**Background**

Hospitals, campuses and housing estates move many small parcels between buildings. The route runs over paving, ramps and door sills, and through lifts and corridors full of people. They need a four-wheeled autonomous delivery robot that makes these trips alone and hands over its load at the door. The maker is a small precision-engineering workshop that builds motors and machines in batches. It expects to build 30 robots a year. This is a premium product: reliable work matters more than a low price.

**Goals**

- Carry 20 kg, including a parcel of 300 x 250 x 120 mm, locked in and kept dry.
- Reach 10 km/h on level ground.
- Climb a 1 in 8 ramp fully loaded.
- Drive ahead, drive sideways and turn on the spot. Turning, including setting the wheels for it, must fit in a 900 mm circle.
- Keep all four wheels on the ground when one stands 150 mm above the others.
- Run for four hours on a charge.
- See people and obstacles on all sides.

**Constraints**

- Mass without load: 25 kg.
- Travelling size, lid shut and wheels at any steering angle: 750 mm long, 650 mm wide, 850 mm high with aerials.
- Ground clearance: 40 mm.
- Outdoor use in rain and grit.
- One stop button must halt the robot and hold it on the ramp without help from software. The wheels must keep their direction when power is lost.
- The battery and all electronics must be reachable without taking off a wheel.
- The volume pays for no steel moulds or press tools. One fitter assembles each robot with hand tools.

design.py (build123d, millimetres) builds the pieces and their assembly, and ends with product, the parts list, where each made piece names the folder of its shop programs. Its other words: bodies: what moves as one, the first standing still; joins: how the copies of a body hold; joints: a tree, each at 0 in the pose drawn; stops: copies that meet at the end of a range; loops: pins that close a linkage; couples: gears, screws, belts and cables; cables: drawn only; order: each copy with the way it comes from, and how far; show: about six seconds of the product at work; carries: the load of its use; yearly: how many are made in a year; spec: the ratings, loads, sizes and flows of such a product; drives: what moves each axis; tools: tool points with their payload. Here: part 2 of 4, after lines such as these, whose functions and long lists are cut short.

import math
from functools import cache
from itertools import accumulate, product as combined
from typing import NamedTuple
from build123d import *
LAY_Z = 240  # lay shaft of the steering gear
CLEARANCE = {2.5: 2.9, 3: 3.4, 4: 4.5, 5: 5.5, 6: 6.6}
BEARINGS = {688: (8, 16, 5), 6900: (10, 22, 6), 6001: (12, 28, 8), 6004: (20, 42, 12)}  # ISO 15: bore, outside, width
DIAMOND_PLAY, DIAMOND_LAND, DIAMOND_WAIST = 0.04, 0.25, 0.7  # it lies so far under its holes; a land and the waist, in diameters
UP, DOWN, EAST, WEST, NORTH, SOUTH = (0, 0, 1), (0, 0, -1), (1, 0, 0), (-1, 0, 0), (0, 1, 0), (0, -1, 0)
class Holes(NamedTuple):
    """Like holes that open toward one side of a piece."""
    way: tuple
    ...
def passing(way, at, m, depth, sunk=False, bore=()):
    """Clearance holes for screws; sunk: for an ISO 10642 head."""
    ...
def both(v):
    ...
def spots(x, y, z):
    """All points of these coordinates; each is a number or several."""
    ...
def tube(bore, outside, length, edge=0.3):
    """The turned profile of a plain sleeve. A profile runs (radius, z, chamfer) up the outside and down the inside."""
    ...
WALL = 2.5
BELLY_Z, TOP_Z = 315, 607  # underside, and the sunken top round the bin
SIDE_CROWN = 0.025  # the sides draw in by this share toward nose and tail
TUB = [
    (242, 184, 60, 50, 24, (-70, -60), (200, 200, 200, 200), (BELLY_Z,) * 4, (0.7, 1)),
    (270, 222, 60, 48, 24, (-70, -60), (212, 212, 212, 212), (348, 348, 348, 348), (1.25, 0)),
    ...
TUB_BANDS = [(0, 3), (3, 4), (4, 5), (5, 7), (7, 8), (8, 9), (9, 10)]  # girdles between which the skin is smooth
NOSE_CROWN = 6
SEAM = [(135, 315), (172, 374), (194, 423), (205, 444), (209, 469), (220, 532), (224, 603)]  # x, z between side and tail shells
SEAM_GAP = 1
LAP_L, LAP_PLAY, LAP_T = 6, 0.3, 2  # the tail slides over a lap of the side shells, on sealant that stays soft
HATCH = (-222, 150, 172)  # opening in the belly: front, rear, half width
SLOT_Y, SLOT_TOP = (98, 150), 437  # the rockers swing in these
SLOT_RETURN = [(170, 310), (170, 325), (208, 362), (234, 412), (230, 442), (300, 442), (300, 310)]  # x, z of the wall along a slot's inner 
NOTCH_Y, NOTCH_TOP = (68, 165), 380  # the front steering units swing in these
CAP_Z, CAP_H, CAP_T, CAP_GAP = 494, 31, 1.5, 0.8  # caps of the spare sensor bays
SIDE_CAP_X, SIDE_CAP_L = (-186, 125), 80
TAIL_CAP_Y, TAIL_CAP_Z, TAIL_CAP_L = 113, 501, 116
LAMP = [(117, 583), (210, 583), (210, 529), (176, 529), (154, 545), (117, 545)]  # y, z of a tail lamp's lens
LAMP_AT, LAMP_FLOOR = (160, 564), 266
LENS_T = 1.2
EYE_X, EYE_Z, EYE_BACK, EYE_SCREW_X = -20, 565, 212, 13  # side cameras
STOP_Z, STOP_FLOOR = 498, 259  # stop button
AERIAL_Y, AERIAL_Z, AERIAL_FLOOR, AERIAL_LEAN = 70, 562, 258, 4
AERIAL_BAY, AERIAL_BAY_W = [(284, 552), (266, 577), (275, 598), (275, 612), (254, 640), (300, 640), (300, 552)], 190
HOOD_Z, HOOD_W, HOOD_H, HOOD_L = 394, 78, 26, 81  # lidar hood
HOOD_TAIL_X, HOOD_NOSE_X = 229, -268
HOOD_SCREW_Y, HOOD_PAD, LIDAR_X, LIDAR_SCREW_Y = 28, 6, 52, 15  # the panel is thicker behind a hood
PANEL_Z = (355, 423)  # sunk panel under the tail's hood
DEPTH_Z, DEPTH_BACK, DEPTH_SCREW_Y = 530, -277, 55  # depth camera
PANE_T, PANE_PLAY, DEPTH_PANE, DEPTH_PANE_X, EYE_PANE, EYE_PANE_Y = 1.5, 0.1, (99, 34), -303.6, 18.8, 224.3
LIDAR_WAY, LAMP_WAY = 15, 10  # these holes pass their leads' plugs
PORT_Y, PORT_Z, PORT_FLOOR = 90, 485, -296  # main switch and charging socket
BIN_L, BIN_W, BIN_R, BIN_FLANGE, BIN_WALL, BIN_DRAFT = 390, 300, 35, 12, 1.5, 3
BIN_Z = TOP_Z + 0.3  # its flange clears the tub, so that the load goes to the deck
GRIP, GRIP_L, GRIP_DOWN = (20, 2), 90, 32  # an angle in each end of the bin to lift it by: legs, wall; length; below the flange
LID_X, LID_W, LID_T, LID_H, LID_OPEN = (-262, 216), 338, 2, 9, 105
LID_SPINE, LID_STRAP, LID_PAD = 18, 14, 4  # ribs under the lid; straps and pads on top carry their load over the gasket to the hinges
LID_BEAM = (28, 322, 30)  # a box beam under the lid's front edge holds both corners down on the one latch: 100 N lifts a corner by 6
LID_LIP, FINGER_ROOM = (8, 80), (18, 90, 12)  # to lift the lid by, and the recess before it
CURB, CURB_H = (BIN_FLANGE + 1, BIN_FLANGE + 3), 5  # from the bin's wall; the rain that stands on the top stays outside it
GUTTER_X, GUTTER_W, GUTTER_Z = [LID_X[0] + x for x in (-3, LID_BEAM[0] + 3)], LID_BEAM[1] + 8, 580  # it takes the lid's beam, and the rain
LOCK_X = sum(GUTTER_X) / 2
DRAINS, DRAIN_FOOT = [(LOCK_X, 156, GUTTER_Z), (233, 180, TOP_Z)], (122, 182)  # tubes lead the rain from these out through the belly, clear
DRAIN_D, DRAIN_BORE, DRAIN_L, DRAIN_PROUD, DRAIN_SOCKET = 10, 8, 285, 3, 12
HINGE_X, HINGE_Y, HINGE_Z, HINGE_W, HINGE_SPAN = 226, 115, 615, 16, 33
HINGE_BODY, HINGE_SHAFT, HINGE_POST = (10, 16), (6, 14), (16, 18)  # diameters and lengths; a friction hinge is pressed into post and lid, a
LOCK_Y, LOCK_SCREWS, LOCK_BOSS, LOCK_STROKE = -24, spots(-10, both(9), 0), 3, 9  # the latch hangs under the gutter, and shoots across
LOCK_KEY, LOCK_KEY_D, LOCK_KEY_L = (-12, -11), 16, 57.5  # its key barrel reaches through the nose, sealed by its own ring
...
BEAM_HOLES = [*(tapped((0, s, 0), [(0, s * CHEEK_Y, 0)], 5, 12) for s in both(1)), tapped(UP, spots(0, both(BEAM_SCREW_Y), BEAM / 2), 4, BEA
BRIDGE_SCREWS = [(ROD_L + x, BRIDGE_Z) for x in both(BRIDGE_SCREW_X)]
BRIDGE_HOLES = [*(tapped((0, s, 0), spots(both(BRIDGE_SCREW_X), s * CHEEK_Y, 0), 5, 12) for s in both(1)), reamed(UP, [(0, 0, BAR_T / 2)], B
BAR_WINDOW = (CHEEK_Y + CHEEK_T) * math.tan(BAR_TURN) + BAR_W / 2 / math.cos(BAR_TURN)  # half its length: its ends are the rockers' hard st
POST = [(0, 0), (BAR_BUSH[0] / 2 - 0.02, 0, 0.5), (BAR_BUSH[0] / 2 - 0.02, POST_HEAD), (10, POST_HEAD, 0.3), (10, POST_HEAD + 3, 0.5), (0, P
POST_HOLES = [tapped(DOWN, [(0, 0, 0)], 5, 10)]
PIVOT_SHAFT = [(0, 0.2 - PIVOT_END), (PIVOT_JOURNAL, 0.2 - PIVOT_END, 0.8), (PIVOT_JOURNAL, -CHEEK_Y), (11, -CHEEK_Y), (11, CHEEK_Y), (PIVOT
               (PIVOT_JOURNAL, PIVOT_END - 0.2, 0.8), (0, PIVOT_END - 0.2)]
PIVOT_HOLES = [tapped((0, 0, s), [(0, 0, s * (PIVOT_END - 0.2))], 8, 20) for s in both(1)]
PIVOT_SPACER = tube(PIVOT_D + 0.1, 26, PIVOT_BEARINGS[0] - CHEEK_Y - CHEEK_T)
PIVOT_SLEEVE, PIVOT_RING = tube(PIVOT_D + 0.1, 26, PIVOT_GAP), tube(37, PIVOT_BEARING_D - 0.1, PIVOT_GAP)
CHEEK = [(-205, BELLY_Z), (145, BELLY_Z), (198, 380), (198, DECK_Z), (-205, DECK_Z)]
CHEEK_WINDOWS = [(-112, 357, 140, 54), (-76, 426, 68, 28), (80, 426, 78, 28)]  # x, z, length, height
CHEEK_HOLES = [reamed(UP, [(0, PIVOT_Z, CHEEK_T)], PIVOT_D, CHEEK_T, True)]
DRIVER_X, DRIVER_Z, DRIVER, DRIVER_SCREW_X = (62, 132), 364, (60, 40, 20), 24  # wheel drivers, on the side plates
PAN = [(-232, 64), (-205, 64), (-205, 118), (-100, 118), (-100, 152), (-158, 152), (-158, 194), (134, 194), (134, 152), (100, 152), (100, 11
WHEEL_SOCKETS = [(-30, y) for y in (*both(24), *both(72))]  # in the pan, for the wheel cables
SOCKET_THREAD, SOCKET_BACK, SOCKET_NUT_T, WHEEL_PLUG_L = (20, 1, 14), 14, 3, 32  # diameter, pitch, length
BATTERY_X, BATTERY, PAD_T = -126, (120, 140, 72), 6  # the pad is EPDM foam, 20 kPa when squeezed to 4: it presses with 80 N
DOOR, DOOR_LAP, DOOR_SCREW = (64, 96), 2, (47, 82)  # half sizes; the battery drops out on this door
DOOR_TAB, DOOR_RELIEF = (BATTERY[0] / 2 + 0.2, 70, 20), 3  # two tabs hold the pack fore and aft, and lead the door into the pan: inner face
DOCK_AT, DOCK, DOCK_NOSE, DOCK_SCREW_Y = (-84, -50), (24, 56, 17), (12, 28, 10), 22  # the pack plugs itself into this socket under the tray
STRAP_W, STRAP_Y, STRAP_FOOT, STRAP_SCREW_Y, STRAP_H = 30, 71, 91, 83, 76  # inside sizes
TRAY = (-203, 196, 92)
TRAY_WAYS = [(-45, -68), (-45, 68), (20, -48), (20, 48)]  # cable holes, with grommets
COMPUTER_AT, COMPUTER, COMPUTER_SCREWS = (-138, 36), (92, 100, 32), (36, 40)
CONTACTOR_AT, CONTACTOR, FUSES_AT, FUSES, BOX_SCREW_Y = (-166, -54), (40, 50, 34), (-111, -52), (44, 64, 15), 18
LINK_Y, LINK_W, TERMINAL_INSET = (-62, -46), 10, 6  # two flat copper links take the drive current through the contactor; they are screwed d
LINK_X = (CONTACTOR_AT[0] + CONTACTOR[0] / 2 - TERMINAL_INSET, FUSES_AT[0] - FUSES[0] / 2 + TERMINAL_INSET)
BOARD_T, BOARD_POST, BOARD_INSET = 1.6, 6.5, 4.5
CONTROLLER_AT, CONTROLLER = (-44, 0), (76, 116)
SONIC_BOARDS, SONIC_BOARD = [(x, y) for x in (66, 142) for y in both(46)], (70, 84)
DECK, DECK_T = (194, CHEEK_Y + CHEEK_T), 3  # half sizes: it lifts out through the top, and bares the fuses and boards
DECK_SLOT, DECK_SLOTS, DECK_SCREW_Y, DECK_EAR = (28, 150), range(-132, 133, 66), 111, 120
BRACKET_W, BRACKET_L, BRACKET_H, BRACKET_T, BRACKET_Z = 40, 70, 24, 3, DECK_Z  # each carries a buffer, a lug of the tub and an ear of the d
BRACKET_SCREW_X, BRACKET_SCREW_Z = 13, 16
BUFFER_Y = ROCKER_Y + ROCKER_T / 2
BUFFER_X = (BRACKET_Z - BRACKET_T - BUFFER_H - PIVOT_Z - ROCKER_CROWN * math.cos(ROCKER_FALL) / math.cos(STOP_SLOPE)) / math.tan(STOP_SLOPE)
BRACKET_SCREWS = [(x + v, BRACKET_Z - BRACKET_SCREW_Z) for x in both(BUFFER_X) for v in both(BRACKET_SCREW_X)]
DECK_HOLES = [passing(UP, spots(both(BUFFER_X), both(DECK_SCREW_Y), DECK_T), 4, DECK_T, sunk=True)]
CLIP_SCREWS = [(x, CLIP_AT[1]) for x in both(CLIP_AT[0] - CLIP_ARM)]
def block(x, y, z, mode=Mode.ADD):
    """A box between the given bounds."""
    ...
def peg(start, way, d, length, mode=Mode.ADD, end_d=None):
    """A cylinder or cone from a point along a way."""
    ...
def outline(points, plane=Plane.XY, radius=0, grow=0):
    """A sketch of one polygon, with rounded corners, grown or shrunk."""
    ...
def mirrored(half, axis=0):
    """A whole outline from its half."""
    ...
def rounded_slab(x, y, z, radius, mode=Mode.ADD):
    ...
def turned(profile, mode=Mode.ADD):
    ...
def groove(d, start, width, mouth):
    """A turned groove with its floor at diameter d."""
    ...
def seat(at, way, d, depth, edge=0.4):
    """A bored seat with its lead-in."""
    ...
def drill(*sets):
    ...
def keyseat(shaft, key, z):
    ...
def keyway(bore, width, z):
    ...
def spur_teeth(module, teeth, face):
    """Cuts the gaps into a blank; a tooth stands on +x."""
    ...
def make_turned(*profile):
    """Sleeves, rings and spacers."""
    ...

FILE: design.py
def make_case_lid():
    play = 0.04
    with BuildPart() as lid:
        rounded_slab(both(CASE_LID[0] - play), (CASE_LID[1] + play, CASE_LID[2] - play), (0, CASE_LID_T), CASE_LID_R)
        peg((0, 0, 0), UP, AXLE_BOSS, GEAR_AT)
        seat((0, 0, GEAR_AT), UP, AXLE_BEARING_D, AXLE_BEARING_W)
        peg((0, 0, 0), UP, AXLE_LIP, GEAR_AT, Mode.SUBTRACT)
        drill(*CASE_LID_HOLES)
    return lid.part


def make_yoke():
    with BuildPart() as yoke:
        block(both(CASE_W / 2), (-CASE_AT, YOKE_NOSE), (0, YOKE_T))
        fillet(yoke.edges().filter_by(Axis.Z).group_by(Axis.Y)[-1], 2)
        seat((0, 0, YOKE_T), UP, FLANGE_D, FLANGE_SUNK)
        drill(*YOKE_HOLES)
    return yoke.part


# ================================================================ steering unit
def leg_plan(inset, rear):
    """The outline of the steering unit from above, drawn in by inset."""
    half, nose, corner = LEG_W / 2 - inset, LEG_NOSE - inset, LEG_CHAMFER - inset * (2 - math.sqrt(2))
    return mirrored([(half, rear), (half, nose - corner), (half - corner, nose)])


def make_steering_housing():
    with BuildPart() as housing:
        extrude(outline(leg_plan(0, PLATE_Y - PLATE_T - HOUSING_HEEL)), HOUSING_BASE)
        extrude(outline(leg_plan(COVER_WALL + COVER_PLAY, PLATE_Y)), HOUSING_H)
        block(both(LEG_W), (STEP_Y, LEG_NOSE), (HOUSING_STEP, HOUSING_H), Mode.SUBTRACT)
        for half, *y in HOUSING_POCKETS:
            rounded_slab(both(half), y, (HOUSING_BASE, HOUSING_H), POCKET_R, Mode.SUBTRACT)
        with BuildSketch(Plane.XY.offset(HOUSING_BASE)) as pocket:
            with Locations((0, sum(BOSS_POCKET[1:]) / 2)):
                Rectangle(2 * BOSS_POCKET[0], BOSS_POCKET[2] - BOSS_POCKET[1])
            Circle(HOUSING_BOSS / 2, mode=Mode.SUBTRACT)
            fillet(pocket.vertices(), POCKET_R)
        extrude(amount=HOUSING_H, mode=Mode.SUBTRACT)
        seat((0, 0, 0), DOWN, STEER_BEARING_D, STEER_CUPS[0])
        seat((0, 0, HOUSING_STEP), UP, STEER_BEARING_D, HOUSING_STEP - STEER_CUPS[1])
        peg((0, 0, 0), UP, STEER_LIP, HOUSING_STEP, Mode.SUBTRACT)
        with BuildSketch():
            SlotArc(CenterArc((0, 0), STOP_R, -90 - STOP_ARC, 2 * STOP_ARC), STOP_W)
        extrude(amount=STOP_DEPTH, dir=UP, mode=Mode.SUBTRACT)
        drill(*HOUSING_HOLES)
    return housing.part


def make_leg_plate():
    """The origin is on the lay shaft, in the outer face; z runs inboard."""
    with BuildPart() as plate:
        rounded_slab(both(LEG_W / 2), (PLATE_FOOT - LAY_Z, PLATE_TOP - LAY_Z), (0, PLATE_T), 3)
        seat((0, 0, 0), DOWN, LAY_BEARING_D, LAY_BEARING_W)
        peg((0, 0, 0), UP, LAY_LIP, PLATE_T, Mode.SUBTRACT)
        seat((0, SONIC_RISE, PLATE_T), UP, SONIC_PILOT, PLATE_T)
        drill(*PLATE_HOLES)
    return plate.part


def make_bearing_block():
    """Carries the outer end of the lay shaft; z runs inboard."""
    with BuildPart() as stand:
        with BuildSketch() as side:
            Circle(BLOCK_R)
            Rectangle(2 * BLOCK_R, LAY_HEIGHT, align=(Align.CENTER, Align.MAX))
            with Locations((0, -LAY_HEIGHT)):
                Rectangle(BLOCK_W, BLOCK_FOOT, align=(Align.CENTER, Align.MIN))
            fillet(side.vertices().filter_by(lambda v: abs(abs(v.X) - BLOCK_R) + abs(v.Y + LAY_HEIGHT - BLOCK_FOOT) < 0.01), POCKET_R)
        extrude(amount=BLOCK_T)
        seat((0, 0, BLOCK_T), UP, LAY_BEARING_D, BLOCK_T - 2)
        peg((0, 0, 0), UP, LAY_LIP, BLOCK_T, Mode.SUBTRACT)
        drill(*BLOCK_HOLES)
    return stand.part


def make_steering_shaft():
    with BuildPart() as shaft:
        turned(STEERING_SHAFT)
        fillet(shaft.edges().filter_by(GeomType.CIRCLE).filter_by_position(Axis.Z, SHAFT_COLLAR, SHAFT_COLLAR).sort_by(SortBy.RADIUS)[0], SHAFT_FILLET)
        groove(*SHAFT_RELIEF, STEER_D)
        peg((0, 0, SHAFT_L), DOWN, SHAFT_CENTRE, SHAFT_CENTRE / 2, Mode.SUBTRACT, 0)
        peg((0, 0, SHAFT_L), DOWN, MAGNET[0] + 0.1, MAGNET_SUNK, Mode.SUBTRACT)
        keyseat(BEVEL_GEAR[0], SHAFT_KEY, SHAFT_KEY_Z)
        drill(*SHAFT_HOLES)
    return shaft.part


def make_steering_sleeve():
    return make_turned(*STEER_SLEEVE)


def make_lay_shaft():
    with BuildPart() as shaft:
        turned(LAY_SHAFT)
        for key in LAY_KEYS:
            keyseat(*key)
        drill(*LAY_HOLES)
    return shaft.part


def make_lay_wheel():
    with BuildPart() as wheel:
        turned(LAY_WHEEL)
        spur_teeth(SPUR_MODULE, SPUR_TEETH[1], SPUR_FACE)
        keyway(LAY_D, LAY_KEYS[1][1][0], (0, SPUR_HUB))
        drill(*LAY_WHEEL_HOLES)
    return wheel.part


def cover_body(inset):
    """The blue cover as one solid; with inset, the room under it, open below and inboard."""
    past = 2 * inset
    roof = [(COVER[0][0] - past, COVER[0][1]), *COVER[1:], (LEG_NOSE, PLATE_FOOT - past), (COVER_Y - past, PLATE_FOOT - past)]
    with BuildPart() as body:
        with BuildSketch(Plane.YZ) as side:
            Polygon(*roof[::-1], align=None)
            for corner, radius in zip(COVER[1:4], (7, 20, 12)):
                fillet(side.vertices().sort_by_distance((*corner, 0))[0], radius)
            if inset:
                offset(amount=-inset, kind=Kind.INTERSECTION)
        extrude(amount=LEG_W / 2 - inset, both=True)
        ridge = body.edges().filter_by(lambda e: abs(abs(e.center().X) - LEG_W / 2 + inset) < 0.01 and e.bounding_box().min.Z > COVER[-1][1] - 2 * past - 1)
        chamfer(ridge, COVER_EDGE - inset / 2)
        extrude(outline(leg_plan(inset, COVER_Y - past)), PLATE_TOP, mode=Mode.INTERSECT)
    return body.part


def make_blue_cover():
    with BuildPart() as cover:
        add(cover_body(0))
        add(cover_body(COVER_WALL), mode=Mode.SUBTRACT)
        for holes in COVER_HOLES:
            for x, y, z in holes.at:
                peg((x, y, z + HOUSING_Z), holes.way, CLEARANCE[holes.d], 2 * COVER_WALL, Mode.SUBTRACT)
        peg((-LEG_W / 2, *COVER_BAR_AT[1:]), EAST, CLEARANCE[2.5], LEG_W, Mode.SUBTRACT)
    return cover.part


def make_cover_gasket():
    """It follows the cover's inboard edge; y is the height above the cover's foot."""
    with BuildPart() as gasket:
        for inset, mode in ((0, Mode.ADD), (COVER_WALL, Mode.SUBTRACT)):
            half, top, edge = LEG_W / 2 - inset, COVER[0][1] - PLATE_FOOT - inset, COVER_EDGE - inset / 2
            extrude(outline(mirrored([(half, 0), (half, top - edge), (half - edge, top)])), COVER_GASKET_T, mode=mode)
    return gasket.part


def make_cover_bar():
    with BuildPart() as bar:
        Box(2 * BODY_X, *COVER_BAR)
        drill(*COVER_BAR_HOLES)
    return bar.part


def make_sensor_board():
    with BuildPart() as board:
        rounded_slab(both(SENSOR_BOARD[0] / 2), both(SENSOR_BOARD[1] / 2), (0, BOARD_T), 2)
        drill(Holes(UP, spots(both(SENSOR_POST_X), 0, BOARD_T), 3.2, BOARD_T))
    return board.part


# ================================================================ ultrasonic motor
def make_motor_base():
    with BuildPart() as base:
        turned(SONIC_BASE)
        groove(*SONIC_RELIEF, SONIC_D)
        rounded_slab(both(SONIC_W / 2), both(SONIC_W / 2), both(SONIC_L), 6, Mode.INTERSECT)
        groove(SONIC_ROOM[0], 0, SONIC_ROOM[2], SONIC_ROOM[1])
        block((LEAD_R, SONIC_W / 2), both(LEAD_GROOVE[0] / 2), (0, LEAD_GROOVE[1]), Mode.SUBTRACT)
        drill(*SONIC_BASE_HOLES)
    return base.part


def make_stator():
    with BuildPart() as stator:
        turned(STATOR)
        with BuildSketch(Plane.XY.offset(STATOR_H)):
            with PolarLocations((STATOR_D + STATOR_RING) / 4, STATOR_TEETH):
                Rectangle((STATOR_D - STATOR_RING) / 2 + 2, STATOR_SLOT)
        extrude(amount=-STATOR_SLOT_DEPTH, mode=Mode.SUBTRACT)
        drill(*STATOR_HOLES)
    return stator.part


def make_rotor():
    with BuildPart() as rotor:
        turned(ROTOR)
        keyway(SONIC_SHAFT_D, SONIC_KEY[0], (0, ROTOR_L))
    return rotor.part


def make_friction_lining():
    with BuildPart() as lining:
        turned(tube(*LINING, LINING_T, 0))
    return lining.part


def make_motor_shaft():
    with BuildPart() as shaft:
        turned(SONIC_SHAFT)
        groove(*PINION_CLIP, SONIC_SHAFT_D)
        for key in SONIC_KEYS:
            keyseat(*key)
    return shaft.part


def make_motor_cap():
    with BuildPart() as cap:
        turned(SONIC_CAP)
        drill(*SONIC_CAP_HOLES)
    return cap.part


def make_pinion():
    with BuildPart() as pinion:
        turned(PINION)
        spur_teeth(SPUR_MODULE, SPUR_TEETH[0], (0, PINION_L))
        keyway(PINION_BORE, SONIC_KEY[0], (0, PINION_L))
    return pinion.part


# ================================================================ rockers, differential and chassis
def make_rocker():
    with BuildPart() as rocker:
        extrude(outline(mirrored(ROCKER), radius=4), ROCKER_T)
        peg((0, 0, 0), UP, HUB_D + 0.25, ROCKER_T, Mode.SUBTRACT)
        drill(*ROCKER_HOLES)
    return rocker.part


def make_rocker_hub():
    with BuildPart() as hub:
        turned(HUB)
        groove(*HUB_GROOVE, PIVOT_D)
        drill(*HUB_HOLES)
    return hub.part


def make_pivot_shaft():
    with BuildPart() as shaft:
        turned(PIVOT_SHAFT)
        drill(*PIVOT_HOLES)
    return shaft.part


def make_pivot_spacer():
    return make_turned(*PIVOT_SPACER)


def make_pivot_sleeve():
    return make_turned(*PIVOT_SLEEVE)


def make_pivot_ring():
    return make_turned(*PIVOT_RING)


def make_rod_spacer():
    return make_turned(*ROD_SPACER)


def make_tie_rod():
    with BuildPart() as rod:
        with BuildSketch():
            RegularPolygon(5, 6, major_radius=False)
        extrude(amount=ROD_BODY_L / 2, both=True)
        drill(*ROD_HOLES)
    return rod.part


def make_differential_bar():
    with BuildPart() as bar:
        Box(BAR_W, 2 * BAR_END, BAR_T)
        drill(*BAR_HOLES)
    return bar.part


def make_bar_post():
    with BuildPart() as post:
        turned(POST)
        drill(*POST_HOLES)
    return post.part


def make_crossbar():
    with BuildPart() as bar:
        Box(BEAM, 2 * CHEEK_Y, BEAM)
        drill(*BEAM_HOLES)
    return bar.part


def make_bridge():
    with BuildPart() as bar:
        Box(BAR_W, 2 * CHEEK_Y, BAR_T)
        drill(*BRIDGE_HOLES)
    return bar.part


def pierce(points, d, thickness=SHEET):
    with BuildSketch() as holes:
        with Locations(*[p[:2] for p in points]):
            Circle(d / 2)
    extrude(holes.sketch, thickness, mode=Mode.SUBTRACT)

def make_side_plate():
    with BuildPart() as plate:
        extrude(outline(CHEEK, radius=2), CHEEK_T)
        for x, z, length, height in CHEEK_WINDOWS:
            rounded_slab((x - length / 2, x + length / 2), (z - height / 2, z + height / 2), (0, CHEEK_T), 10, Mode.SUBTRACT)
        rounded_slab((ROD_L - BAR_WINDOW, ROD_L + BAR_WINDOW), (BAR_Z - 1, BAR_Z + BAR_T + 1), (0, CHEEK_T), 0.8, Mode.SUBTRACT)
        pierce([*BEAMS, *BRIDGE_SCREWS], CLEARANCE[5], CHEEK_T)
        pierce([*BRACKET_SCREWS, *CLIP_SCREWS], CLEARANCE[4], CHEEK_T)
        pierce([(x + v, DRIVER_Z) for x in DRIVER_X for v in both(DRIVER_SCREW_X)], CLEARANCE[3], CHEEK_T)
        drill(*CHEEK_HOLES)
    return plate.part


def shell_feet():
    return [*((x, s * y) for s in both(1) for x, y in SIDE_FEET), *((TAIL_FEET[0], y) for y in both(TAIL_FEET[1]))]


def door_screws(x=0):
    return spots([x + v for v in both(DOOR_SCREW[0])], both(DOOR_SCREW[1]), 0)


def make_battery_door():
    face, width, height = DOOR_TAB
    with BuildPart() as door:
        rounded_slab(both(DOOR[0]), both(DOOR[1]), (0, SHEET), 5)
        for s in both(1):
            block((s * (face - 2 * SHEET), s * DOOR[0]), both(width / 2 + DOOR_RELIEF), (0, SHEET), Mode.SUBTRACT)
            with BuildSketch(Plane.XZ) as tab:
                add(outline([(s * x, z) for x, z in ((face - 2 * SHEET, 0), (face + SHEET, 0), (face + SHEET, height), (face, height), (face, SHEET), (face - 2 * SHEET, SHEET))]))
                for corner, radius in (((s * (face + SHEET), 0, 0), 2 * SHEET), ((s * face, SHEET, 0), SHEET)):
                    fillet(tab.vertices().sort_by_distance(corner)[0], radius)
            extrude(amount=width / 2, both=True)
        pierce([*door_screws(), *spots(0, both(STRAP_SCREW_Y), 0)], CLEARANCE[4])
    return door.part


def make_belly_pan():
    with BuildPart() as pan:
        extrude(outline(mirrored(PAN, 1), radius=8), SHEET)
        pierce([*spots(PAN_BEAMS, both(BEAM_SCREW_Y), 0), *shell_feet()], CLEARANCE[4])
        rounded_slab((BATTERY_X - DOOR[0] + DOOR_LAP, BATTERY_X + DOOR[0] - DOOR_LAP), both(STRAP_Y + 2), (0, SHEET), 3, Mode.SUBTRACT)
        rounded_slab([BATTERY_X + x for x in both(STRAP_W / 2 + 2)], both(STRAP_FOOT + 1), (0, SHEET), 2, Mode.SUBTRACT)
        pierce(door_screws(BATTERY_X), CLINCH_HOLE)
        pierce([(ROD_L, 0)], CLEARANCE[5])
        pierce(WHEEL_SOCKETS, SOCKET_THREAD[0] + 0.2)
        pierce(spots(both(DRAIN_FOOT[0]), both(DRAIN_FOOT[1]), 0), DRAIN_D + 5)
    return pan.part


def board_screws(size, at=(0, 0)):
    return [(at[0] + x, at[1] + y) for x in both(size[0] / 2 - BOARD_INSET) for y in both(size[1] / 2 - BOARD_INSET)]


def tray_posts():
    return [*board_screws(CONTROLLER, CONTROLLER_AT), *(p for at in SONIC_BOARDS for p in board_screws(SONIC_BOARD, at))]


def tray_screws():
    return [*((COMPUTER_AT[0] + x, COMPUTER_AT[1] + y) for x in both(COMPUTER_SCREWS[0]) for y in both(COMPUTER_SCREWS[1])),
            *((x, y + v) for x, y in (CONTACTOR_AT, FUSES_AT) for v in both(BOX_SCREW_Y))]


def dock_screws():
    return [(DOCK_AT[0], DOCK_AT[1] + y) for y in both(DOCK_SCREW_Y)]


def make_tray():
    with BuildPart() as tray:
        rounded_slab(TRAY[:2], both(TRAY[2]), (0, SHEET), 5)
        pierce(spots(TRAY_BEAMS, both(BEAM_SCREW_Y), 0), CLEARANCE[4])
        pierce(tray_posts(), 4.2)
        pierce([*tray_screws(), *dock_screws()], CLEARANCE[3])
        pierce(TRAY_WAYS, 20)
        for (x, y), size in ((CONTROLLER_AT, CONTROLLER), *((at, SONIC_BOARD) for at in SONIC_BOARDS)):
            rounded_slab((x - size[0] / 2 + 12, x + size[0] / 2 - 12), (y - size[1] / 2 + 12, y + size[1] / 2 - 12), (0, SHEET), 8, Mode.SUBTRACT)
    return tray.part


def make_cargo_deck():
    with BuildPart() as deck:
        with BuildSketch() as plan:
            Rectangle(2 * DECK[0], 2 * DECK[1])
            with GridLocations(2 * BUFFER_X, 0, 2, 1):
                Rectangle(BRACKET_W, 2 * DECK_EAR)
            fillet(plan.vertices(), 6)
            with Locations(*[(x, 0) for x in DECK_SLOTS]):
                SlotOverall(DECK_SLOT[1], DECK_SLOT[0], rotation=90, mode=Mode.SUBTRACT)
        extrude(amount=DECK_T)
        drill(*DECK_HOLES)
    return deck.part


def make_power_link():
    span = LINK_X[1] - LINK_X[0]
    with BuildPart() as link:
        rounded_slab(both((span + LINK_W) / 2), both(LINK_W / 2), (0, SHEET), 2)
        pierce(spots(both(span / 2), 0, 0), CLEARANCE[4])
    return link.part


def make_tub_bracket():
    """An angle of sheet; the origin is where its top meets the side plate, and y runs outboard."""
    with BuildPart() as bracket:
        with BuildSketch(Plane.YZ) as angle:
            add(outline([(0, 0), (0, -BRACKET_H), (BRACKET_T, -BRACKET_H), (BRACKET_T, -BRACKET_T), (BRACKET_L, -BRACKET_T), (BRACKET_L, 0)]))
            for corner, radius in (((0, 0, 0), 2 * BRACKET_T), ((BRACKET_T, -BRACKET_T, 0), BRACKET_T)):
                fillet(angle.vertices().sort_by_distance(corner)[0], radius)
        extrude(amount=BRACKET_W / 2, both=True)
        fillet(bracket.edges().filter_by(Axis.Z).group_by(Axis.Y)[-1], 5)
        drill(passing(UP, [(0, BUFFER_Y - DECK[1], 0)], 4, BRACKET_T), Holes(UP, spots(0, (DECK_SCREW_Y - DECK[1], LUG_Y - DECK[1]), 0), CLINCH_HOLE, BRACKET_T),
              passing(SOUTH, spots(both(BRACKET_SCREW_X), 0, -BRACKET_SCREW_Z), 4, BRACKET_T))
    return bracket.part


def make_battery_strap():
    """A hat of sheet, its feet on z = 0."""
    with BuildPart() as strap:
        with BuildSketch(Plane.YZ) as hat:
            add(outline(mirrored([(STRAP_Y, STRAP_H), (STRAP_Y, 0), (STRAP_FOOT, 0), (STRAP_FOOT, SHEET), (STRAP_Y + SHEET, SHEET), (STRAP_Y + SHEET, STRAP_H + SHEET)])))
            for y, z, radius in ((STRAP_Y, STRAP_H, SHEET), (STRAP_Y + SHEET, SHEET, SHEET), (STRAP_Y, 0, 2 * SHEET), (STRAP_Y + SHEET, STRAP_H + SHEET, 2 * SHEET)):
                fillet(hat.vertices().filter_by(lambda v: abs(abs(v.X) - y) + abs(v.Y - z) < 0.01), radius)
        extrude(amount=STRAP_W / 2, both=True)
        pierce(spots(0, both(STRAP_SCREW_Y), 0), CLINCH_HOLE)
    return strap.part


def make_battery_pad():
    with BuildPart() as pad:
        rounded_slab(both(STRAP_W / 2), both(BATTERY[1] / 2 - 5), (0, PAD_T), 3)
    return pad.part


def bare_board(size):
    with BuildPart() as board:
        rounded_slab(both(size[0] / 2), both(size[1] / 2), (0, BOARD_T), 3)
        pierce(board_screws(size), 3.2, BOARD_T)
    return board.part


def make_controller_board():
    return bare_board(CONTROLLER)


def make_steering_driver():
    return bare_board(SONIC_BOARD)


# ================================================================ the tub's skin
def girdle_points(row, wall):
    """Both halves of a girdle from the nose to the tail, as the points before and behind the step."""
    nose, tail, r_nose, r_tail, crown, step, halves, heights, (inset, lift) = row
    inset *= wall
    nose, tail, r_nose, r_tail = nose - inset, tail - inset, r_nose - inset, r_tail - inset
    halves = [h - inset for h in halves]
    runs = []
    for way, reach, r, bow, x_step, (w_end, w_step), (z_end, z_step) in (
            (-1, nose, r_nose, NOSE_CROWN, step[0], halves[:2], heights[:2]), (1, tail, r_tail, crown, step[1], halves[:1:-1], heights[:1:-1])):
        x_corner = way * (reach - r)
        plan = [(way * reach, (w_end - r) * f) for f in (0, 0.4, 0.7, 0.88)]
        plan += [(x_corner + way * r * math.cos(math.radians(a)), w_end - r + r * math.sin(math.radians(a))) for a in (0, 22.5, 45, 67.5, 90)]
        plan += [(x_corner + (x_step - x_corner) * f, w_end + (w_step - w_end) * f) for f in (0.1, 0.3, 0.6, 1)]
        runs.append([Vector(x - way * bow * (y / w_end) ** 2 * (x - x_step) / (way * reach - x_step), -y * (1 - SIDE_CROWN * (x / nose) ** 2),
                            z_step + (z_end - z_step) * (x - x_step) / (way * reach - x_step) + lift * wall) for x, y in plan])
    return [[Vector(p.X, -p.Y, p.Z) for p in run[:0:-1]] + run for run in runs]


def girdle(row, wall):
    """A closed line round the tub: nose, near step, tail, far step."""
    nose, tail = girdle_points(row, wall)
    paces = [[0, *accumulate((b - a).length for a, b in zip(run, run[1:]))] for run in girdle_points(TUB[3], 0)]
    return Wire([Edge.make_spline(nose, parameters=paces[0]), Edge.make_line(nose[-1], tail[-1]),
                 Edge.make_spline(tail[::-1], parameters=paces[1]), Edge.make_line(tail[0], nose[0])])


@cache
def skin(wall=0):
    """The tub as one solid; with wall, the room inside it."""
    lines = [girdle(row, wall) for row in TUB]
    bands = [face for a, b in TUB_BANDS for face in Shell.make_loft(lines[a:b + 1], ruled=b - a == 1).faces()]
    return Solid(Shell([Face(lines[0]), *bands, Face(lines[-1])])).fix()


def on_skin(start, way):
    """The plane that touches the skin where a ray from inside leaves it; its x is level."""
    point, normal = max(skin().find_intersection_points(Axis(start, way)), key=lambda hit: hit[0].dot(Vector(way)))
    normal = normal * math.copysign(1, normal.dot(Vector(way)))
    return Plane(point, x_dir=Vector(0, 0, 1).cross(normal), z_dir=normal)


def side_cap_planes(side):
    return [on_skin((x, 0, CAP_Z), (0, side, 0)) for x in SIDE_CAP_X]


def tail_cap_planes():
    return [on_skin((0, side * TAIL_CAP_Y, TAIL_CAP_Z), (1, 0, 0)) for side in (-1, 1)]


@cache
def tail_zone(grow):
    """All that lies behind the seam, grown by this much, or shrunk if it is negative."""
    line = [(x - grow, z) for x, z in SEAM[:-1]]
    with BuildPart() as zone:
        with BuildSketch(Plane.XZ) as outline:
            with BuildLine():
                Spline((line[0][0] - 10, BELLY_Z - 15), *line[:3])
                Polyline(*line[2:5])
                Spline(*line[4:], corner := (SEAM[-1][0] - grow, SEAM[-1][1] + grow))
                Polyline(corner, (330, corner[1]), (330, BELLY_Z - 15), (line[0][0] - 10, BELLY_Z - 15))
            make_face()
            fillet(outline.vertices().sort_by_distance((*corner, 0))[0], 8 + grow)
        extrude(amount=260, both=True)
    return zone.part


def slots(side, x):
    block(x, [side * y for y in SLOT_Y], (BELLY_Z - 5, SLOT_TOP), Mode.SUBTRACT)


def hatch():
    rounded_slab(HATCH[:2], both(HATCH[2]), (BELLY_Z - 5, BELLY_Z + 2 * WALL), 12, Mode.SUBTRACT)


def hood_bay(x, way, grow=0):
    """The sunk panel on which a lidar hood sits."""
    block((x - way * grow, way * 340), both(HOOD_W / 2 + 1 + grow), (PANEL_Z[0] - grow, PANEL_Z[1] + grow), Mode.SUBTRACT)


def hood_pad(x, way):
    block((x - way * HOOD_PAD, x), both(HOOD_W / 2 + 1 + WALL), (HOOD_Z - 2, PANEL_Z[1] + WALL), Mode.SUBTRACT)


def hood_holes(x, way):
    for y, d in ((-HOOD_SCREW_Y, CLEARANCE[3]), (HOOD_SCREW_Y, CLEARANCE[3]), (0, LIDAR_WAY)):
        peg((x + way, y, HOOD_Z + HOOD_H / 2), (-way, 0, 0), d, HOOD_PAD + 2, Mode.SUBTRACT)


def aerial_bay(grow=0):
    extrude(outline(AERIAL_BAY, Plane.XZ, grow=grow), AERIAL_BAY_W / 2 + grow, both=True, mode=Mode.SUBTRACT)


def cap_recess(plane, length):
    with BuildSketch(plane.offset(-CAP_T)) as recess:
        RectangleRounded(length + 2 * CAP_GAP, CAP_H + 2 * CAP_GAP, 2 + CAP_GAP)
    extrude(recess.sketch, 10, mode=Mode.SUBTRACT)
    with BuildSketch(plane) as window:
        RectangleRounded(length - 12, CAP_H - 12, 3)
    extrude(window.sketch, 8, both=True, mode=Mode.SUBTRACT)


def cap_backing(plane, length):
    with Locations(plane):
        Box(length + 8, CAP_H + 8, 2 * (CAP_T + WALL), mode=Mode.SUBTRACT)


def behind_seam(grow, depth):
    """The skin to this depth, from the seam on; with grow, from so far before it."""
    with BuildPart() as core:
        add(skin(depth))
        aerial_bay(depth)
    with BuildPart() as band:
        add(tail_zone(grow))
        add(core.part, mode=Mode.SUBTRACT)
    return band.part


def drains(side):
    """Top, way down and length to the belly of the two drains on a side."""
    ends = [(Vector(x, side * y, z), Vector(math.copysign(DRAIN_FOOT[0], x), side * DRAIN_FOOT[1], BELLY_Z)) for x, y, z in DRAINS]
    return [(top, (foot - top).normalized(), (foot - top).length) for top, foot in ends]


def gutter(grow=0):
    block((GUTTER_X[0] - grow, GUTTER_X[1] + grow), both(GUTTER_W / 2 + grow), (GUTTER_Z - grow, TOP_Z + 1), Mode.SUBTRACT)
    block((GUTTER_X[0] - FINGER_ROOM[0] - grow, LOCK_X), both(FINGER_ROOM[1] / 2 + grow), (TOP_Z - FINGER_ROOM[2] - grow, TOP_Z + 1), Mode.SUBTRACT)


def hinge_posts():
    """The open lid leans on both; the outer one holds the hinge."""
    along, across = Vector(-math.cos(math.radians(LID_OPEN)), math.sin(math.radians(LID_OPEN))), Vector(math.sin(math.radians(LID_OPEN)), math.cos(math.radians(LID_OPEN)))
    heel = Vector(HINGE_X, HINGE_Z) + across * (TOP_Z + LID_H + LID_PAD - HINGE_Z)
    post = [(HINGE_X - 5, TOP_Z - 1), (HINGE_X + 19, TOP_Z - 1), *((p.X, p.Y) for p in (heel + along * 20 + across * 7, heel + along * 20, heel)), (HINGE_X - 5, HINGE_Z)]
    inner, outer = HINGE_Y - HINGE_SPAN / 2, HINGE_Y + HINGE_W / 2 + 0.5
    block((HINGE_X - 5, HINGE_X + 19), (-outer - HINGE_POST[1], -inner), (TOP_Z - 16, TOP_Z - 1))
    extrude(outline(post, Plane.XZ.offset(inner)), (HINGE_SPAN - HINGE_W) / 2 - 0.5)
    extrude(outline(post, Plane.XZ.offset(outer)), HINGE_POST[1])
    peg((HINGE_X, -outer, HINGE_Z), SOUTH, *HINGE_POST)
    drill(Holes(SOUTH, [(HINGE_X, -outer - HINGE_POST[1], HINGE_Z)], HINGE_SHAFT[0] + 0.5, HINGE_POST[1], bore=HINGE_BODY))


@cache
def side_shell():
    """What the left shell and its mirror image share."""
    lug_x, lug_z = both(BUFFER_X), BRACKET_Z
    with BuildPart() as room:  # what is taken out of the room stands as a boss or rib on the wall
        add(skin(WALL))
        block((-340, 340), (-260, 1), (300, 660), Mode.INTERSECT)
        hood_bay(HOOD_NOSE_X, -1, WALL)
        hood_pad(HOOD_NOSE_X, -1)
        aerial_bay(WALL)
        add(behind_seam(LAP_L + 1, WALL + LAP_T), mode=Mode.SUBTRACT)
        gutter(WALL)
        block((-340, -BIN_L / 2), both(WALL), (GUTTER_Z - WALL, 660), Mode.SUBTRACT)  # rib of the seam
        for plane in side_cap_planes(-1):
            cap_backing(plane, SIDE_CAP_L)
        peg((EYE_X, -EYE_BACK, EYE_Z), SOUTH, 24, 30, Mode.SUBTRACT)
        block((EYE_X - EYE_SCREW_X - 4, EYE_X + EYE_SCREW_X + 4), (-240, -EYE_BACK), (EYE_Z - 4, EYE_Z + 4), Mode.SUBTRACT)
        peg((DEPTH_BACK, -DEPTH_SCREW_Y, DEPTH_Z), WEST, 9, 40, Mode.SUBTRACT)
        block((-340, DEPTH_PANE_X + WALL), both(DEPTH_PANE[0] / 2 + 3), [DEPTH_Z + z for z in both(DEPTH_PANE[1] / 2 + 3)], Mode.SUBTRACT)
        peg((PORT_FLOOR + 2, -PORT_Y, PORT_Z), WEST, 38, 20, Mode.SUBTRACT)
        for x, y in SIDE_FEET:
            block((x - 6, x + 6), (-230, 6 - y), (BELLY_Z - 5, BELLY_Z + 12), Mode.SUBTRACT)
        for x, z in SPLICES:
            block((x + 8, x - 40) if x < 0 else (x - 8, x + 8), both(SPLICE_T), (z - 8, z + 8 + 8 * (z > DECK_Z)), Mode.SUBTRACT)
        block((HINGE_X - 21, HINGE_X - 3), (-240, HINGE_SPAN / 2 - HINGE_Y), (TOP_Z - 19, TOP_Z), Mode.SUBTRACT)  # beam from the hinge to the side wall
        for x in lug_x:
            block((x - 12, x + 12), (-240, 9 - LUG_Y), (lug_z, lug_z + LUG_T), Mode.SUBTRACT)
            for rib in (x - 12, x + 12 - WALL):
                extrude(outline([(-240, lug_z), (4 - LUG_Y, lug_z), (4 - LUG_Y, lug_z + 5), (-240, lug_z + 26)], Plane.YZ.offset(rib)), WALL, mode=Mode.SUBTRACT)
    with BuildPart() as shell:
        add(skin())
        block((-340, 340), (-260, 0), (300, 660), Mode.INTERSECT)
        add(room.part, mode=Mode.SUBTRACT)
        add(tail_zone(-LAP_L), mode=Mode.SUBTRACT)
        add(behind_seam(SEAM_GAP / 2, WALL + LAP_PLAY), mode=Mode.SUBTRACT)
        hatch()
        slots(-1, (-340, -150))
        block((-340, -150), [-y for y in NOTCH_Y], (BELLY_Z - 5, NOTCH_TOP), Mode.SUBTRACT)
        gutter()
        rounded_slab(both(BIN_L / 2 + CURB[1]), both(BIN_W / 2 + CURB[1]), (TOP_Z, TOP_Z + CURB_H), 2)
        rounded_slab(both(BIN_L / 2 + CURB[0]), both(BIN_W / 2 + CURB[0]), (TOP_Z, TOP_Z + CURB_H), 0.8, Mode.SUBTRACT)
        block(GUTTER_X, both(STAPLE[1] / 2 + 1 + WALL), (GUTTER_Z, GUTTER_Z + CURB_H))  # a dam round the staple's slot
        block((LOCK_X - STAPLE[0] / 2 - 4, LOCK_X + STAPLE[0] / 2 + 1.5), both(STAPLE[1] / 2 + 1), (GUTTER_Z - 2 * WALL, GUTTER_Z + CURB_H), Mode.SUBTRACT)
        block((SPLICES[-1][0] + 8, TUB[-1][1]), both(WALL), (TAIL_JOINT_Z, TOP_Z - 1))  # rib of the seam
        block((-340, 340), (0, 260), (300, 660), Mode.SUBTRACT)
        rounded_slab(both(BIN_L / 2 + 0.5), both(BIN_W / 2 + 0.5), (TOP_Z - 2 * WALL, TOP_Z + 1), BIN_R, Mode.SUBTRACT)
        peg((TAIL_SCREW[0], -TAIL_SCREW[1], TAIL_JOINT_Z), UP, 11, TOP_Z + TAIL_BOSS - TAIL_JOINT_Z)
        for top, way, length in drains(-1):
            socket = length + DRAIN_PROUD - DRAIN_L
            peg(top - Vector(0, 0, 1), DOWN, DRAIN_D + 8, 7)
            peg(top + way * 4.5, way, DRAIN_D + 4, socket + DRAIN_SOCKET - 4.5)
            peg(top - way * 3, way, DRAIN_BORE, socket + 4, Mode.SUBTRACT)
            peg(top + way * socket, way, DRAIN_D + 0.2, DRAIN_L + 5, Mode.SUBTRACT)
        hood_bay(HOOD_NOSE_X, -1)
        hood_holes(HOOD_NOSE_X, -1)
        aerial_bay()
        for plane in side_cap_planes(-1):
            cap_recess(plane, SIDE_CAP_L)
        peg((EYE_X, 1 - EYE_BACK, EYE_Z), SOUTH, 14.5, 30, Mode.SUBTRACT)
        peg((EYE_X, -EYE_PANE_Y, EYE_Z), SOUTH, EYE_PANE + 2 * PANE_PLAY, 2, Mode.SUBTRACT)
        peg((EYE_X, -EYE_PANE_Y - 2, EYE_Z), SOUTH, EYE_PANE + 2 * PANE_PLAY, 3.7, Mode.SUBTRACT, 24)
        block((-340, DEPTH_BACK), both(45.5), (DEPTH_Z - 13, DEPTH_Z + 13), Mode.SUBTRACT)
        block((-340, DEPTH_PANE_X), both(DEPTH_PANE[0] / 2 + PANE_PLAY), [DEPTH_Z + z for z in both(DEPTH_PANE[1] / 2 + PANE_PLAY)], Mode.SUBTRACT)
        peg((PORT_FLOOR, -PORT_Y, PORT_Z), WEST, 32, 20, Mode.SUBTRACT)
        hinge_posts()
        for x in lug_x:  # a driver reaches the lugs through these holes, under the bin's flange
            peg((x, -LUG_Y, TOP_Z + 1), DOWN, 9, 2 * WALL, Mode.SUBTRACT)
        drill(Holes(WEST, [(PORT_FLOOR - 1, -PORT_Y, PORT_Z)], 20.2, 5),
              Holes(NORTH, spots([EYE_X + v for v in both(EYE_SCREW_X)], -EYE_BACK, EYE_Z), 1.7, 7),
              Holes(EAST, [(DEPTH_BACK, -DEPTH_SCREW_Y, DEPTH_Z)], 2.3, 10),
              Holes(DOWN, [(x, -y, BELLY_Z) for x, y in SIDE_FEET], 5, 9.5),
              passing(NORTH, [(x, 1, z) for x, z in SPLICES], 4, SPLICE_T + 2),
              passing(DOWN, [(TAIL_SCREW[0], -TAIL_SCREW[1], TAIL_JOINT_Z)], 4, TOP_Z + TAIL_BOSS - TAIL_JOINT_Z),
              passing(UP, spots(lug_x, -LUG_Y, lug_z + 5), 4, 6))
    return shell.part


def make_left_shell():
    screws = [(LOCK_X - y, LOCK_Y + x, GUTTER_Z + LOCK_BOSS) for x, y, _ in LOCK_SCREWS]
    with BuildPart() as shell:
        add(side_shell())
        for at in screws:
            peg(at, DOWN, 8, LOCK_BOSS + 1)
        drill(passing(UP, screws, 3, LOCK_BOSS + WALL + 1))
        peg((LOCK_X - LOCK_KEY_L + 10, LOCK_Y + LOCK_KEY[0], GUTTER_Z - WALL + LOCK_KEY[1]), WEST, LOCK_KEY_D + 0.4, 20, Mode.SUBTRACT)
    return shell.part


def make_right_shell():
    with BuildPart() as shell:
        add(side_shell())
        mirror(about=Plane.XZ, mode=Mode.REPLACE)
    return shell.part


def make_drain_tube():
    with BuildPart() as pipe:
        turned(tube(DRAIN_BORE, DRAIN_D, DRAIN_L, 0))
    return pipe.part


def make_depth_window():
    with BuildPart() as pane:
        rounded_slab(both(DEPTH_PANE[0] / 2), both(DEPTH_PANE[1] / 2), (0, PANE_T), 1)
    return pane.part


def make_side_window():
    with BuildPart() as pane:
        peg((0, 0, 0), UP, EYE_PANE, PANE_T)
    return pane.part


def lens_blank(side, grow=0):
    """A lamp's outline, from the floor of its recess outward."""
    with BuildPart() as blank:
        extrude(outline([(side * y, z) for y, z in LAMP], Plane.YZ.offset(240), 4, grow), 60)
        add(skin(LENS_T), mode=Mode.SUBTRACT)
    return blank.part


def make_tail_shell():
    with BuildPart() as room:
        add(skin(WALL))
        block((100, 340), both(260), (300, 660), Mode.INTERSECT)
        hood_bay(HOOD_TAIL_X, 1, WALL)
        hood_pad(HOOD_TAIL_X, 1)
        aerial_bay(WALL)
        peg((STOP_FLOOR - 2, 0, STOP_Z), EAST, 42, 24, Mode.SUBTRACT, 72)
        block((AERIAL_FLOOR - 5 - WALL, 300), both(5 + WALL), (AERIAL_Z - 6 - WALL, AERIAL_Z + 11), Mode.SUBTRACT)  # a trough behind the upper vent leads rain back out
        for plane in tail_cap_planes():
            cap_backing(plane, TAIL_CAP_L)
        for s in both(1):
            block((AERIAL_FLOOR - WALL, 300), (s * (AERIAL_Y - 10), s * (AERIAL_Y + 10)), (AERIAL_Z - 11, AERIAL_Z + 20), Mode.SUBTRACT)
            block((LAMP_FLOOR - 2, 300), (s * (LAMP_AT[0] - 20), s * (LAMP_AT[0] + 20)), (LAMP_AT[1] - 13, LAMP_AT[1] + 13), Mode.SUBTRACT)
            block((TAIL_FEET[0] - 6, 200), (s * (TAIL_FEET[1] - 6), s * (TAIL_FEET[1] + 6)), (BELLY_Z - 5, BELLY_Z + 12), Mode.SUBTRACT)
            extrude(outline(SLOT_RETURN, Plane.XZ.offset(-s * SLOT_Y[0])), WALL, both=True, mode=Mode.SUBTRACT)
            lug = [(TAIL_SCREW[0] - 6, TAIL_JOINT_Z), (TAIL_SCREW[0] - 6, TAIL_JOINT_Z - 12), (TAIL_SCREW[0] + 6, TAIL_JOINT_Z - 12), (300, TAIL_JOINT_Z - 18), (300, TAIL_JOINT_Z)]
            extrude(outline(lug, Plane.XZ.offset(-s * TAIL_SCREW[1])), 6, both=True, mode=Mode.SUBTRACT)
    with BuildPart() as shell:
        add(skin())
        add(tail_zone(-SEAM_GAP / 2), mode=Mode.INTERSECT)
        add(room.part, mode=Mode.SUBTRACT)
        hatch()
        hood_bay(HOOD_TAIL_X, 1)
        hood_holes(HOOD_TAIL_X, 1)
        block((HOOD_TAIL_X - 10, 300), both(HOOD_W / 2 - 2), (PANEL_Z[0] + 1, PANEL_Z[0] + 4), Mode.SUBTRACT)  # vent
        aerial_bay()
        block((AERIAL_FLOOR - 5, 300), both(5), (AERIAL_Z - 6, AERIAL_Z + 12), Mode.SUBTRACT)  # vent
        peg((STOP_FLOOR, 0, STOP_Z), EAST, 38, 22, Mode.SUBTRACT, 66)
        peg((STOP_FLOOR + 1, 0, STOP_Z), WEST, 16.2, 5, Mode.SUBTRACT)
        for plane in tail_cap_planes():
            cap_recess(plane, TAIL_CAP_L)
        for s in both(1):
            slots(s, (100, 340))
            add(lens_blank(s, 0.3), mode=Mode.SUBTRACT)
            block((LAMP_FLOOR, 300), (s * (LAMP_AT[0] - 17), s * (LAMP_AT[0] + 17)), (LAMP_AT[1] - 10, LAMP_AT[1] + 10), Mode.SUBTRACT)
            block((AERIAL_FLOOR, 300), (s * (AERIAL_Y - 7.5), s * (AERIAL_Y + 7.5)), (AERIAL_Z - 8, AERIAL_Z + 17), Mode.SUBTRACT)
        drill(Holes(EAST, spots(AERIAL_FLOOR + 1, both(AERIAL_Y), AERIAL_Z), 6.5, 5),
              Holes(EAST, spots(LAMP_FLOOR + 1, both(LAMP_AT[0]), LAMP_AT[1]), LAMP_WAY, 5),
              Holes(UP, spots(TAIL_SCREW[0], both(TAIL_SCREW[1]), TAIL_JOINT_Z), 5, 9.5),
              Holes(DOWN, spots(TAIL_FEET[0], both(TAIL_FEET[1]), BELLY_Z), 5, 9.5))
    return shell.part


def lens(side):
    with BuildPart() as glass:
        add(lens_blank(side))
        add(skin(), mode=Mode.INTERSECT)
    return glass.part


def make_left_lens():
    return lens(-1)


def make_right_lens():
    return lens(1)


def bay_cap(length):
    with BuildPart() as cap:
        rounded_slab(both(length / 2), both(CAP_H / 2), (0, CAP_T), 2)
    return cap.part


def make_side_cap():
    return bay_cap(SIDE_CAP_L)


def make_tail_cap():
    return bay_cap(TAIL_CAP_L)


def make_lidar_hood():
    with BuildPart() as hood:
        block((0, HOOD_L), both(HOOD_W / 2), (0, HOOD_H))
        fillet(hood.edges().filter_by(Axis.Z).group_by(Axis.X)[-1], 4)
        chamfer(hood.edges().group_by(Axis.Z)[-1].filter_by(lambda e: e.center().X > 1), 1.5)
        rounded_slab((WALL, HOOD_L - WALL), both(HOOD_W / 2 - WALL), (0, HOOD_H - WALL), 2, Mode.SUBTRACT)
        for s in both(1):
            block((0, 12), (s * (HOOD_SCREW_Y - 4), s * (HOOD_W / 2 - 1)), (HOOD_H / 2 - 4, HOOD_H - 2))
        drill(Holes(WEST, spots(0, both(HOOD_SCREW_Y), HOOD_H / 2), 2.3, 9), Holes(WEST, [(0, 0, HOOD_H / 2)], LIDAR_WAY, WALL),
              passing(UP, spots(LIDAR_X, both(LIDAR_SCREW_Y), HOOD_H), 3, WALL, sunk=True))
    return hood.part


def make_camera_bracket():
    with BuildPart() as bracket:
        rounded_slab(both(DEPTH_SCREW_Y + 7), both(12), (0, SHEET), 4)
        pierce(spots((*both(DEPTH_SCREW_Y), *both(22.5)), 0, 0), CLEARANCE[3])
        pierce([(0, 0)], 10)
    return bracket.part


def bin_body(inset):
    """The cargo bin's outside, or with inset its inside; z = 0 is the underside of its flange."""
    depth = BIN_Z - DECK_Z - DECK_T - inset
    with BuildPart() as body:
        for z in (-depth, BIN_WALL):
            taper = inset + (BIN_WALL - z) * math.tan(math.radians(BIN_DRAFT))
            with BuildSketch(Plane.XY.offset(z)):
                RectangleRounded(BIN_L - 2 * taper, BIN_W - 2 * taper, BIN_R - taper)
        loft()
        fillet(body.edges().group_by(Axis.Z)[0], 12 - inset)
    return body.part


def make_cargo_bin():
    with BuildPart() as tub:
        add(bin_body(0))
        rounded_slab(both(BIN_L / 2 + BIN_FLANGE), both(BIN_W / 2 + BIN_FLANGE), (0, BIN_WALL), 0.5)
        add(bin_body(BIN_WALL), mode=Mode.SUBTRACT)
    return tub.part


def make_bin_grip():
    with BuildPart() as grip:
        block(both(GRIP_L / 2), (0, GRIP[0]), (0, GRIP[0]))
        block(both(GRIP_L / 2), GRIP, GRIP, Mode.SUBTRACT)
    return grip.part


def make_lid():
    top, ceiling = TOP_Z + LID_H, TOP_Z + LID_H - LID_T
    beam_x, beam_z = (LID_X[0], LID_X[0] + LID_BEAM[0]), top - LID_BEAM[2]
    with BuildPart() as lid:
        rounded_slab(LID_X, both(LID_W / 2), (TOP_Z, top), 8)
        chamfer(lid.edges().group_by(Axis.Z)[-1], 1)
        rounded_slab((LID_X[0] + LID_T, LID_X[1] - LID_T), both(LID_W / 2 - LID_T), (TOP_Z, ceiling), 6, Mode.SUBTRACT)
        for x in range(-160, 161, 80):
            block((x - 1, x + 1), both(BIN_W / 2 - 12), (ceiling - 10, ceiling))
        spine = [(-BIN_L / 2 + 12, ceiling), (-BIN_L / 2 + 12, ceiling - 10), (100, ceiling - LID_SPINE), (BIN_L / 2 - 12, ceiling - 10), (BIN_L / 2 - 12, ceiling)]
        strap = [(40, ceiling), (40, top), (160, top + LID_STRAP), (HINGE_X - 9, top + LID_STRAP), (HINGE_X + 3, HINGE_Z + 3), (HINGE_X, ceiling)]
        for y in (-HINGE_Y, 0, HINGE_Y):
            extrude(outline(spine, Plane.XZ.offset(y)), 1.5, both=True)
        for s in both(1):
            y = s * HINGE_Y
            extrude(outline(strap, Plane.XZ.offset(-y)), HINGE_W / 2, both=True)
            block((LID_X[1] - 26, LID_X[1]), (y - HINGE_SPAN / 2, y + HINGE_SPAN / 2), (ceiling, top + LID_PAD))
            block((LID_X[1] - 3.5, HINGE_X), (y - HINGE_W / 2, y + HINGE_W / 2), (HINGE_Z - 5, top))
            peg((HINGE_X, y - HINGE_W / 2, HINGE_Z), NORTH, 2 * HINGE_SHAFT[0], HINGE_W)
            seat((HINGE_X, y + s * HINGE_W / 2, HINGE_Z), (0, s, 0), HINGE_SHAFT[0], HINGE_SHAFT[1] + 0.5)
        block(beam_x, both(LID_BEAM[1] / 2), (beam_z, ceiling))
        for s in both(1):  # the beam's ends are open for the powder; its middle is solid, over the staple
            block((beam_x[0] + LID_T, beam_x[1] - LID_T), (s * STAPLE[1] / 2, s * LID_BEAM[1] / 2), (beam_z + LID_T, ceiling), Mode.SUBTRACT)
        block([LOCK_X + x for x in both(STAPLE[0] / 2)], both(STAPLE[1] / 2), (STAPLE_Z, beam_z))
        block([LOCK_X + x for x in both(STAPLE_EYE[0] / 2)], both(STAPLE[1] / 2), STAPLE_EYE[1:], Mode.SUBTRACT)
        block((LID_X[0] - LID_LIP[0], LID_X[0] + 1), both(LID_LIP[1] / 2), (ceiling - 1, top))
    return lid.part


# ================================================================ standard parts
CAP_HEADS = {2: (3.8, 1.5), 3: (5.5, 2.5), 4: (7, 3), 5: (8.5, 4), 6: (10, 5)}  # ISO 4762: head, key
BUTTON_HEADS = {2.5: (4.7, 1.4, 1.5), 3: (5.7, 1.65, 2), 4: (7.6, 2.2, 2.5), 5: (9.5, 2.75, 3), 6: (10.5, 3.3, 4), 8: (14, 4.4, 5)}  # ISO 7380: head, height, key
SUNK_KEYS = {3: 2, 4: 2.5}  # ISO 10642


def hexagon(across, z, mode=Mode.ADD):
    with BuildSketch(Plane.XY.offset(z[0])) as flats:
        RegularPolygon(across / 2, 6, major_radius=False)
    extrude(flats.sketch, z[1] - z[0], mode=mode)


@cache
def make_screw(standard, d, length):
    shank = [(0, -length), (d / 2, -length, min(0.12 * d, 0.6))]
    with BuildPart() as screw:
        if standard == 4762:
            head, key = CAP_HEADS[d]
            turned([*shank, (d / 2, 0), (head / 2, 0), (head / 2, d, 0.1 * d), (0, d)])
            hexagon(key, (0.45 * d, d), Mode.SUBTRACT)
        elif standard == 7380:
            head, high, key = BUTTON_HEADS[d]
            turned([*shank, (d / 2, 0), (head / 2, 0), (head / 2, 0.15 * high), (0.44 * head, 0.48 * high), (0.34 * head, 0.8 * high), (0.6 * key, high), (0, high)])
            hexagon(key, (0.4 * high, high), Mode.SUBTRACT)
        elif standard == 10642:
            turned([*shank, (d / 2, -0.62 * d), (1.12 * d, 0), (0, 0)])
            hexagon(SUNK_KEYS[d], (-0.44 * d, 0), Mode.SUBTRACT)
        else:  # pan head tapping screw
            turned([(0, -length), (0.1 * d, -length), (d / 2, 0.8 * d - length), (d / 2, 0), (0.95 * d, 0), (0.95 * d, 0.48 * d), (0.62 * d, 0.83 * d), (0, 0.83 * d)])
            for x, y in ((0.5, 0.11), (0.11, 0.5)):
                block(both(x * d), both(y * d), (0.4 * d, d), Mode.SUBTRACT)
    return screw.part


@cache
def make_nut(d, across, height):
    with BuildPart() as nut:
        hexagon(across, (0, height))
        turned([(d / 2, 0), (0.58 * across, 0, 0.06 * across), (0.58 * across, height, 0.06 * across), (d / 2, height)], Mode.INTERSECT)
    return nut.part


@cache
def make_lock_nut(d):
    """ISO 10511."""
    across, body, height = {3: (5.5, 2.4, 3.9), 4: (7, 3.2, 5), 10: (16, 6.5, 9)}[d]
    with BuildPart() as nut:
        add(make_nut(d, across, body))
        turned([(d / 2, body), (0.47 * across, body), (0.4 * across, height), (d / 2, height)])
    return nut.part


def make_washer(bore, outside, thickness):
    return make_turned(*tube(bore, outside, thickness, 0))


def make_dowel(d, length):
    return make_turned((0, 0), (d / 2, 0, 0.1 * d), (d / 2, length, 0.1 * d), (0, length))


def make_diamond_pin(d, length, shank):
    """A round shank, and a head that is relieved to two lands, which lie on y."""
    r, land = (d - DIAMOND_PLAY) / 2, DIAMOND_LAND * d / 2
    with BuildPart() as pin:
        turned([(0, 0), (r, 0, 0.1 * d), (r, length, 0.1 * d), (0, length)])
        with BuildSketch(Plane.XY.offset(shank)):
            Rectangle(2 * d, 2 * d)
            reach = math.sqrt(r ** 2 - land ** 2)
            waist = DIAMOND_WAIST * d / 2
            tip = reach * waist / (waist - land)
            Polygon((waist, 0), (0, tip), (-waist, 0), (0, -tip), align=None, mode=Mode.SUBTRACT)
        extrude(amount=length - shank, mode=Mode.SUBTRACT)
    return pin.part

def make_ring(number, outer):
    """The inner ring of a sealed ball bearing, or its outer ring with balls and seals."""
    bore, outside, width = BEARINGS[number]
    split = bore + 0.32 * (outside - bore)
    if outer:
        return make_turned((split / 2 + 0.05, 0.3), (outside / 2 - 0.16 * (outside - bore), 0.3), (outside / 2 - 0.16 * (outside - bore), 0), (outside / 2, 0, 0.3),
                           (outside / 2, width, 0.3), (outside / 2 - 0.16 * (outside - bore), width), (outside / 2 - 0.16 * (outside - bore), width - 0.3), (split / 2 + 0.05, width - 0.3))
    return make_turned((bore / 2, 0, 0.3), (split / 2, 0), (split / 2, width), (bore / 2, width, 0.3))


def make_taper_ring(outer):
    """The cup of a taper roller bearing with its back on z = 0, or its cone with rollers and cage."""
    bore, outside, race, slope = STEER_D / 2, STEER_BEARING_D / 2, 13.5, math.tan(math.radians(13))
    if outer:
        return make_turned((race, 0), (outside, 0, 0.6), (outside, STEER_CUP_W), (race + slope * STEER_CUP_W, STEER_CUP_W))
    return make_turned((bore, CONE_SETBACK, 0.3), (10.5, CONE_SETBACK), (10.5, 1.5), *((race - 0.04 + slope * z, z) for z in (1.5, 9)), (14.3, 10.4), (12.5, 10.4),
                       (12.5, STEER_BEARING_W), (bore, STEER_BEARING_W, 0.6))


def make_shaft_seal():
    """Its lip faces the grease above it."""
    bore, outside, width = STEER_SEAL[0] / 2, STEER_SEAL[1] / 2, STEER_SEAL[2]
    return make_turned((bore + 0.8, 0), (outside, 0), (outside, width, 0.4), (outside - 1.4, width), (outside - 1.4, 1.2), (bore + 1.6, 1.2), (bore + 1.2, 3.4), (bore, 2.6))


@cache
def make_key(width, length):
    with BuildPart() as key:
        with BuildSketch():
            SlotOverall(length, width)
        extrude(amount=width)
    return key.part


def make_circlip(groove_d, thickness, width, lug, gap, inside):
    """DIN 472 (inside) or DIN 471, sprung into its groove."""
    way = -1 if inside else 1
    with BuildPart() as clip:
        turned(tube(*sorted((groove_d, groove_d + 2 * way * width)), thickness, 0))
        with BuildSketch():
            Circle(max(groove_d / 2, groove_d / 2 + way * lug))
            Circle(min(groove_d / 2, groove_d / 2 + way * lug), mode=Mode.SUBTRACT)
            Rectangle(gap + 1.8 * lug, groove_d + lug, align=(Align.CENTER, Align.MAX), mode=Mode.INTERSECT)
        extrude(amount=thickness)
        block(both(gap / 2), (-groove_d - lug, 0), (0, thickness), Mode.SUBTRACT)
    return clip.part


def make_insert():
    return make_turned((2, -8), (2.5, -8), (2.5, 0), (2, 0))


def make_clinch_nut():
    return make_turned((2, -0.9), (2.7, -0.9), (2.7, 0), (3.95, 0), (3.95, 2), (2, 2))


def make_disc_spring():
    """DIN 2093 C 16, as fitted."""
    return make_turned((4.1, SPRING_GAP - 0.4), (8, 0), (8, 0.4), (4.1, SPRING_GAP))


def make_bush():
    bore, outside, flange, thickness = BAR_BUSH
    return make_turned((bore / 2, thickness - BAR_T), (outside / 2, thickness - BAR_T, 0.5), (outside / 2, 0), (flange / 2, 0), (flange / 2, thickness), (bore / 2, thickness))
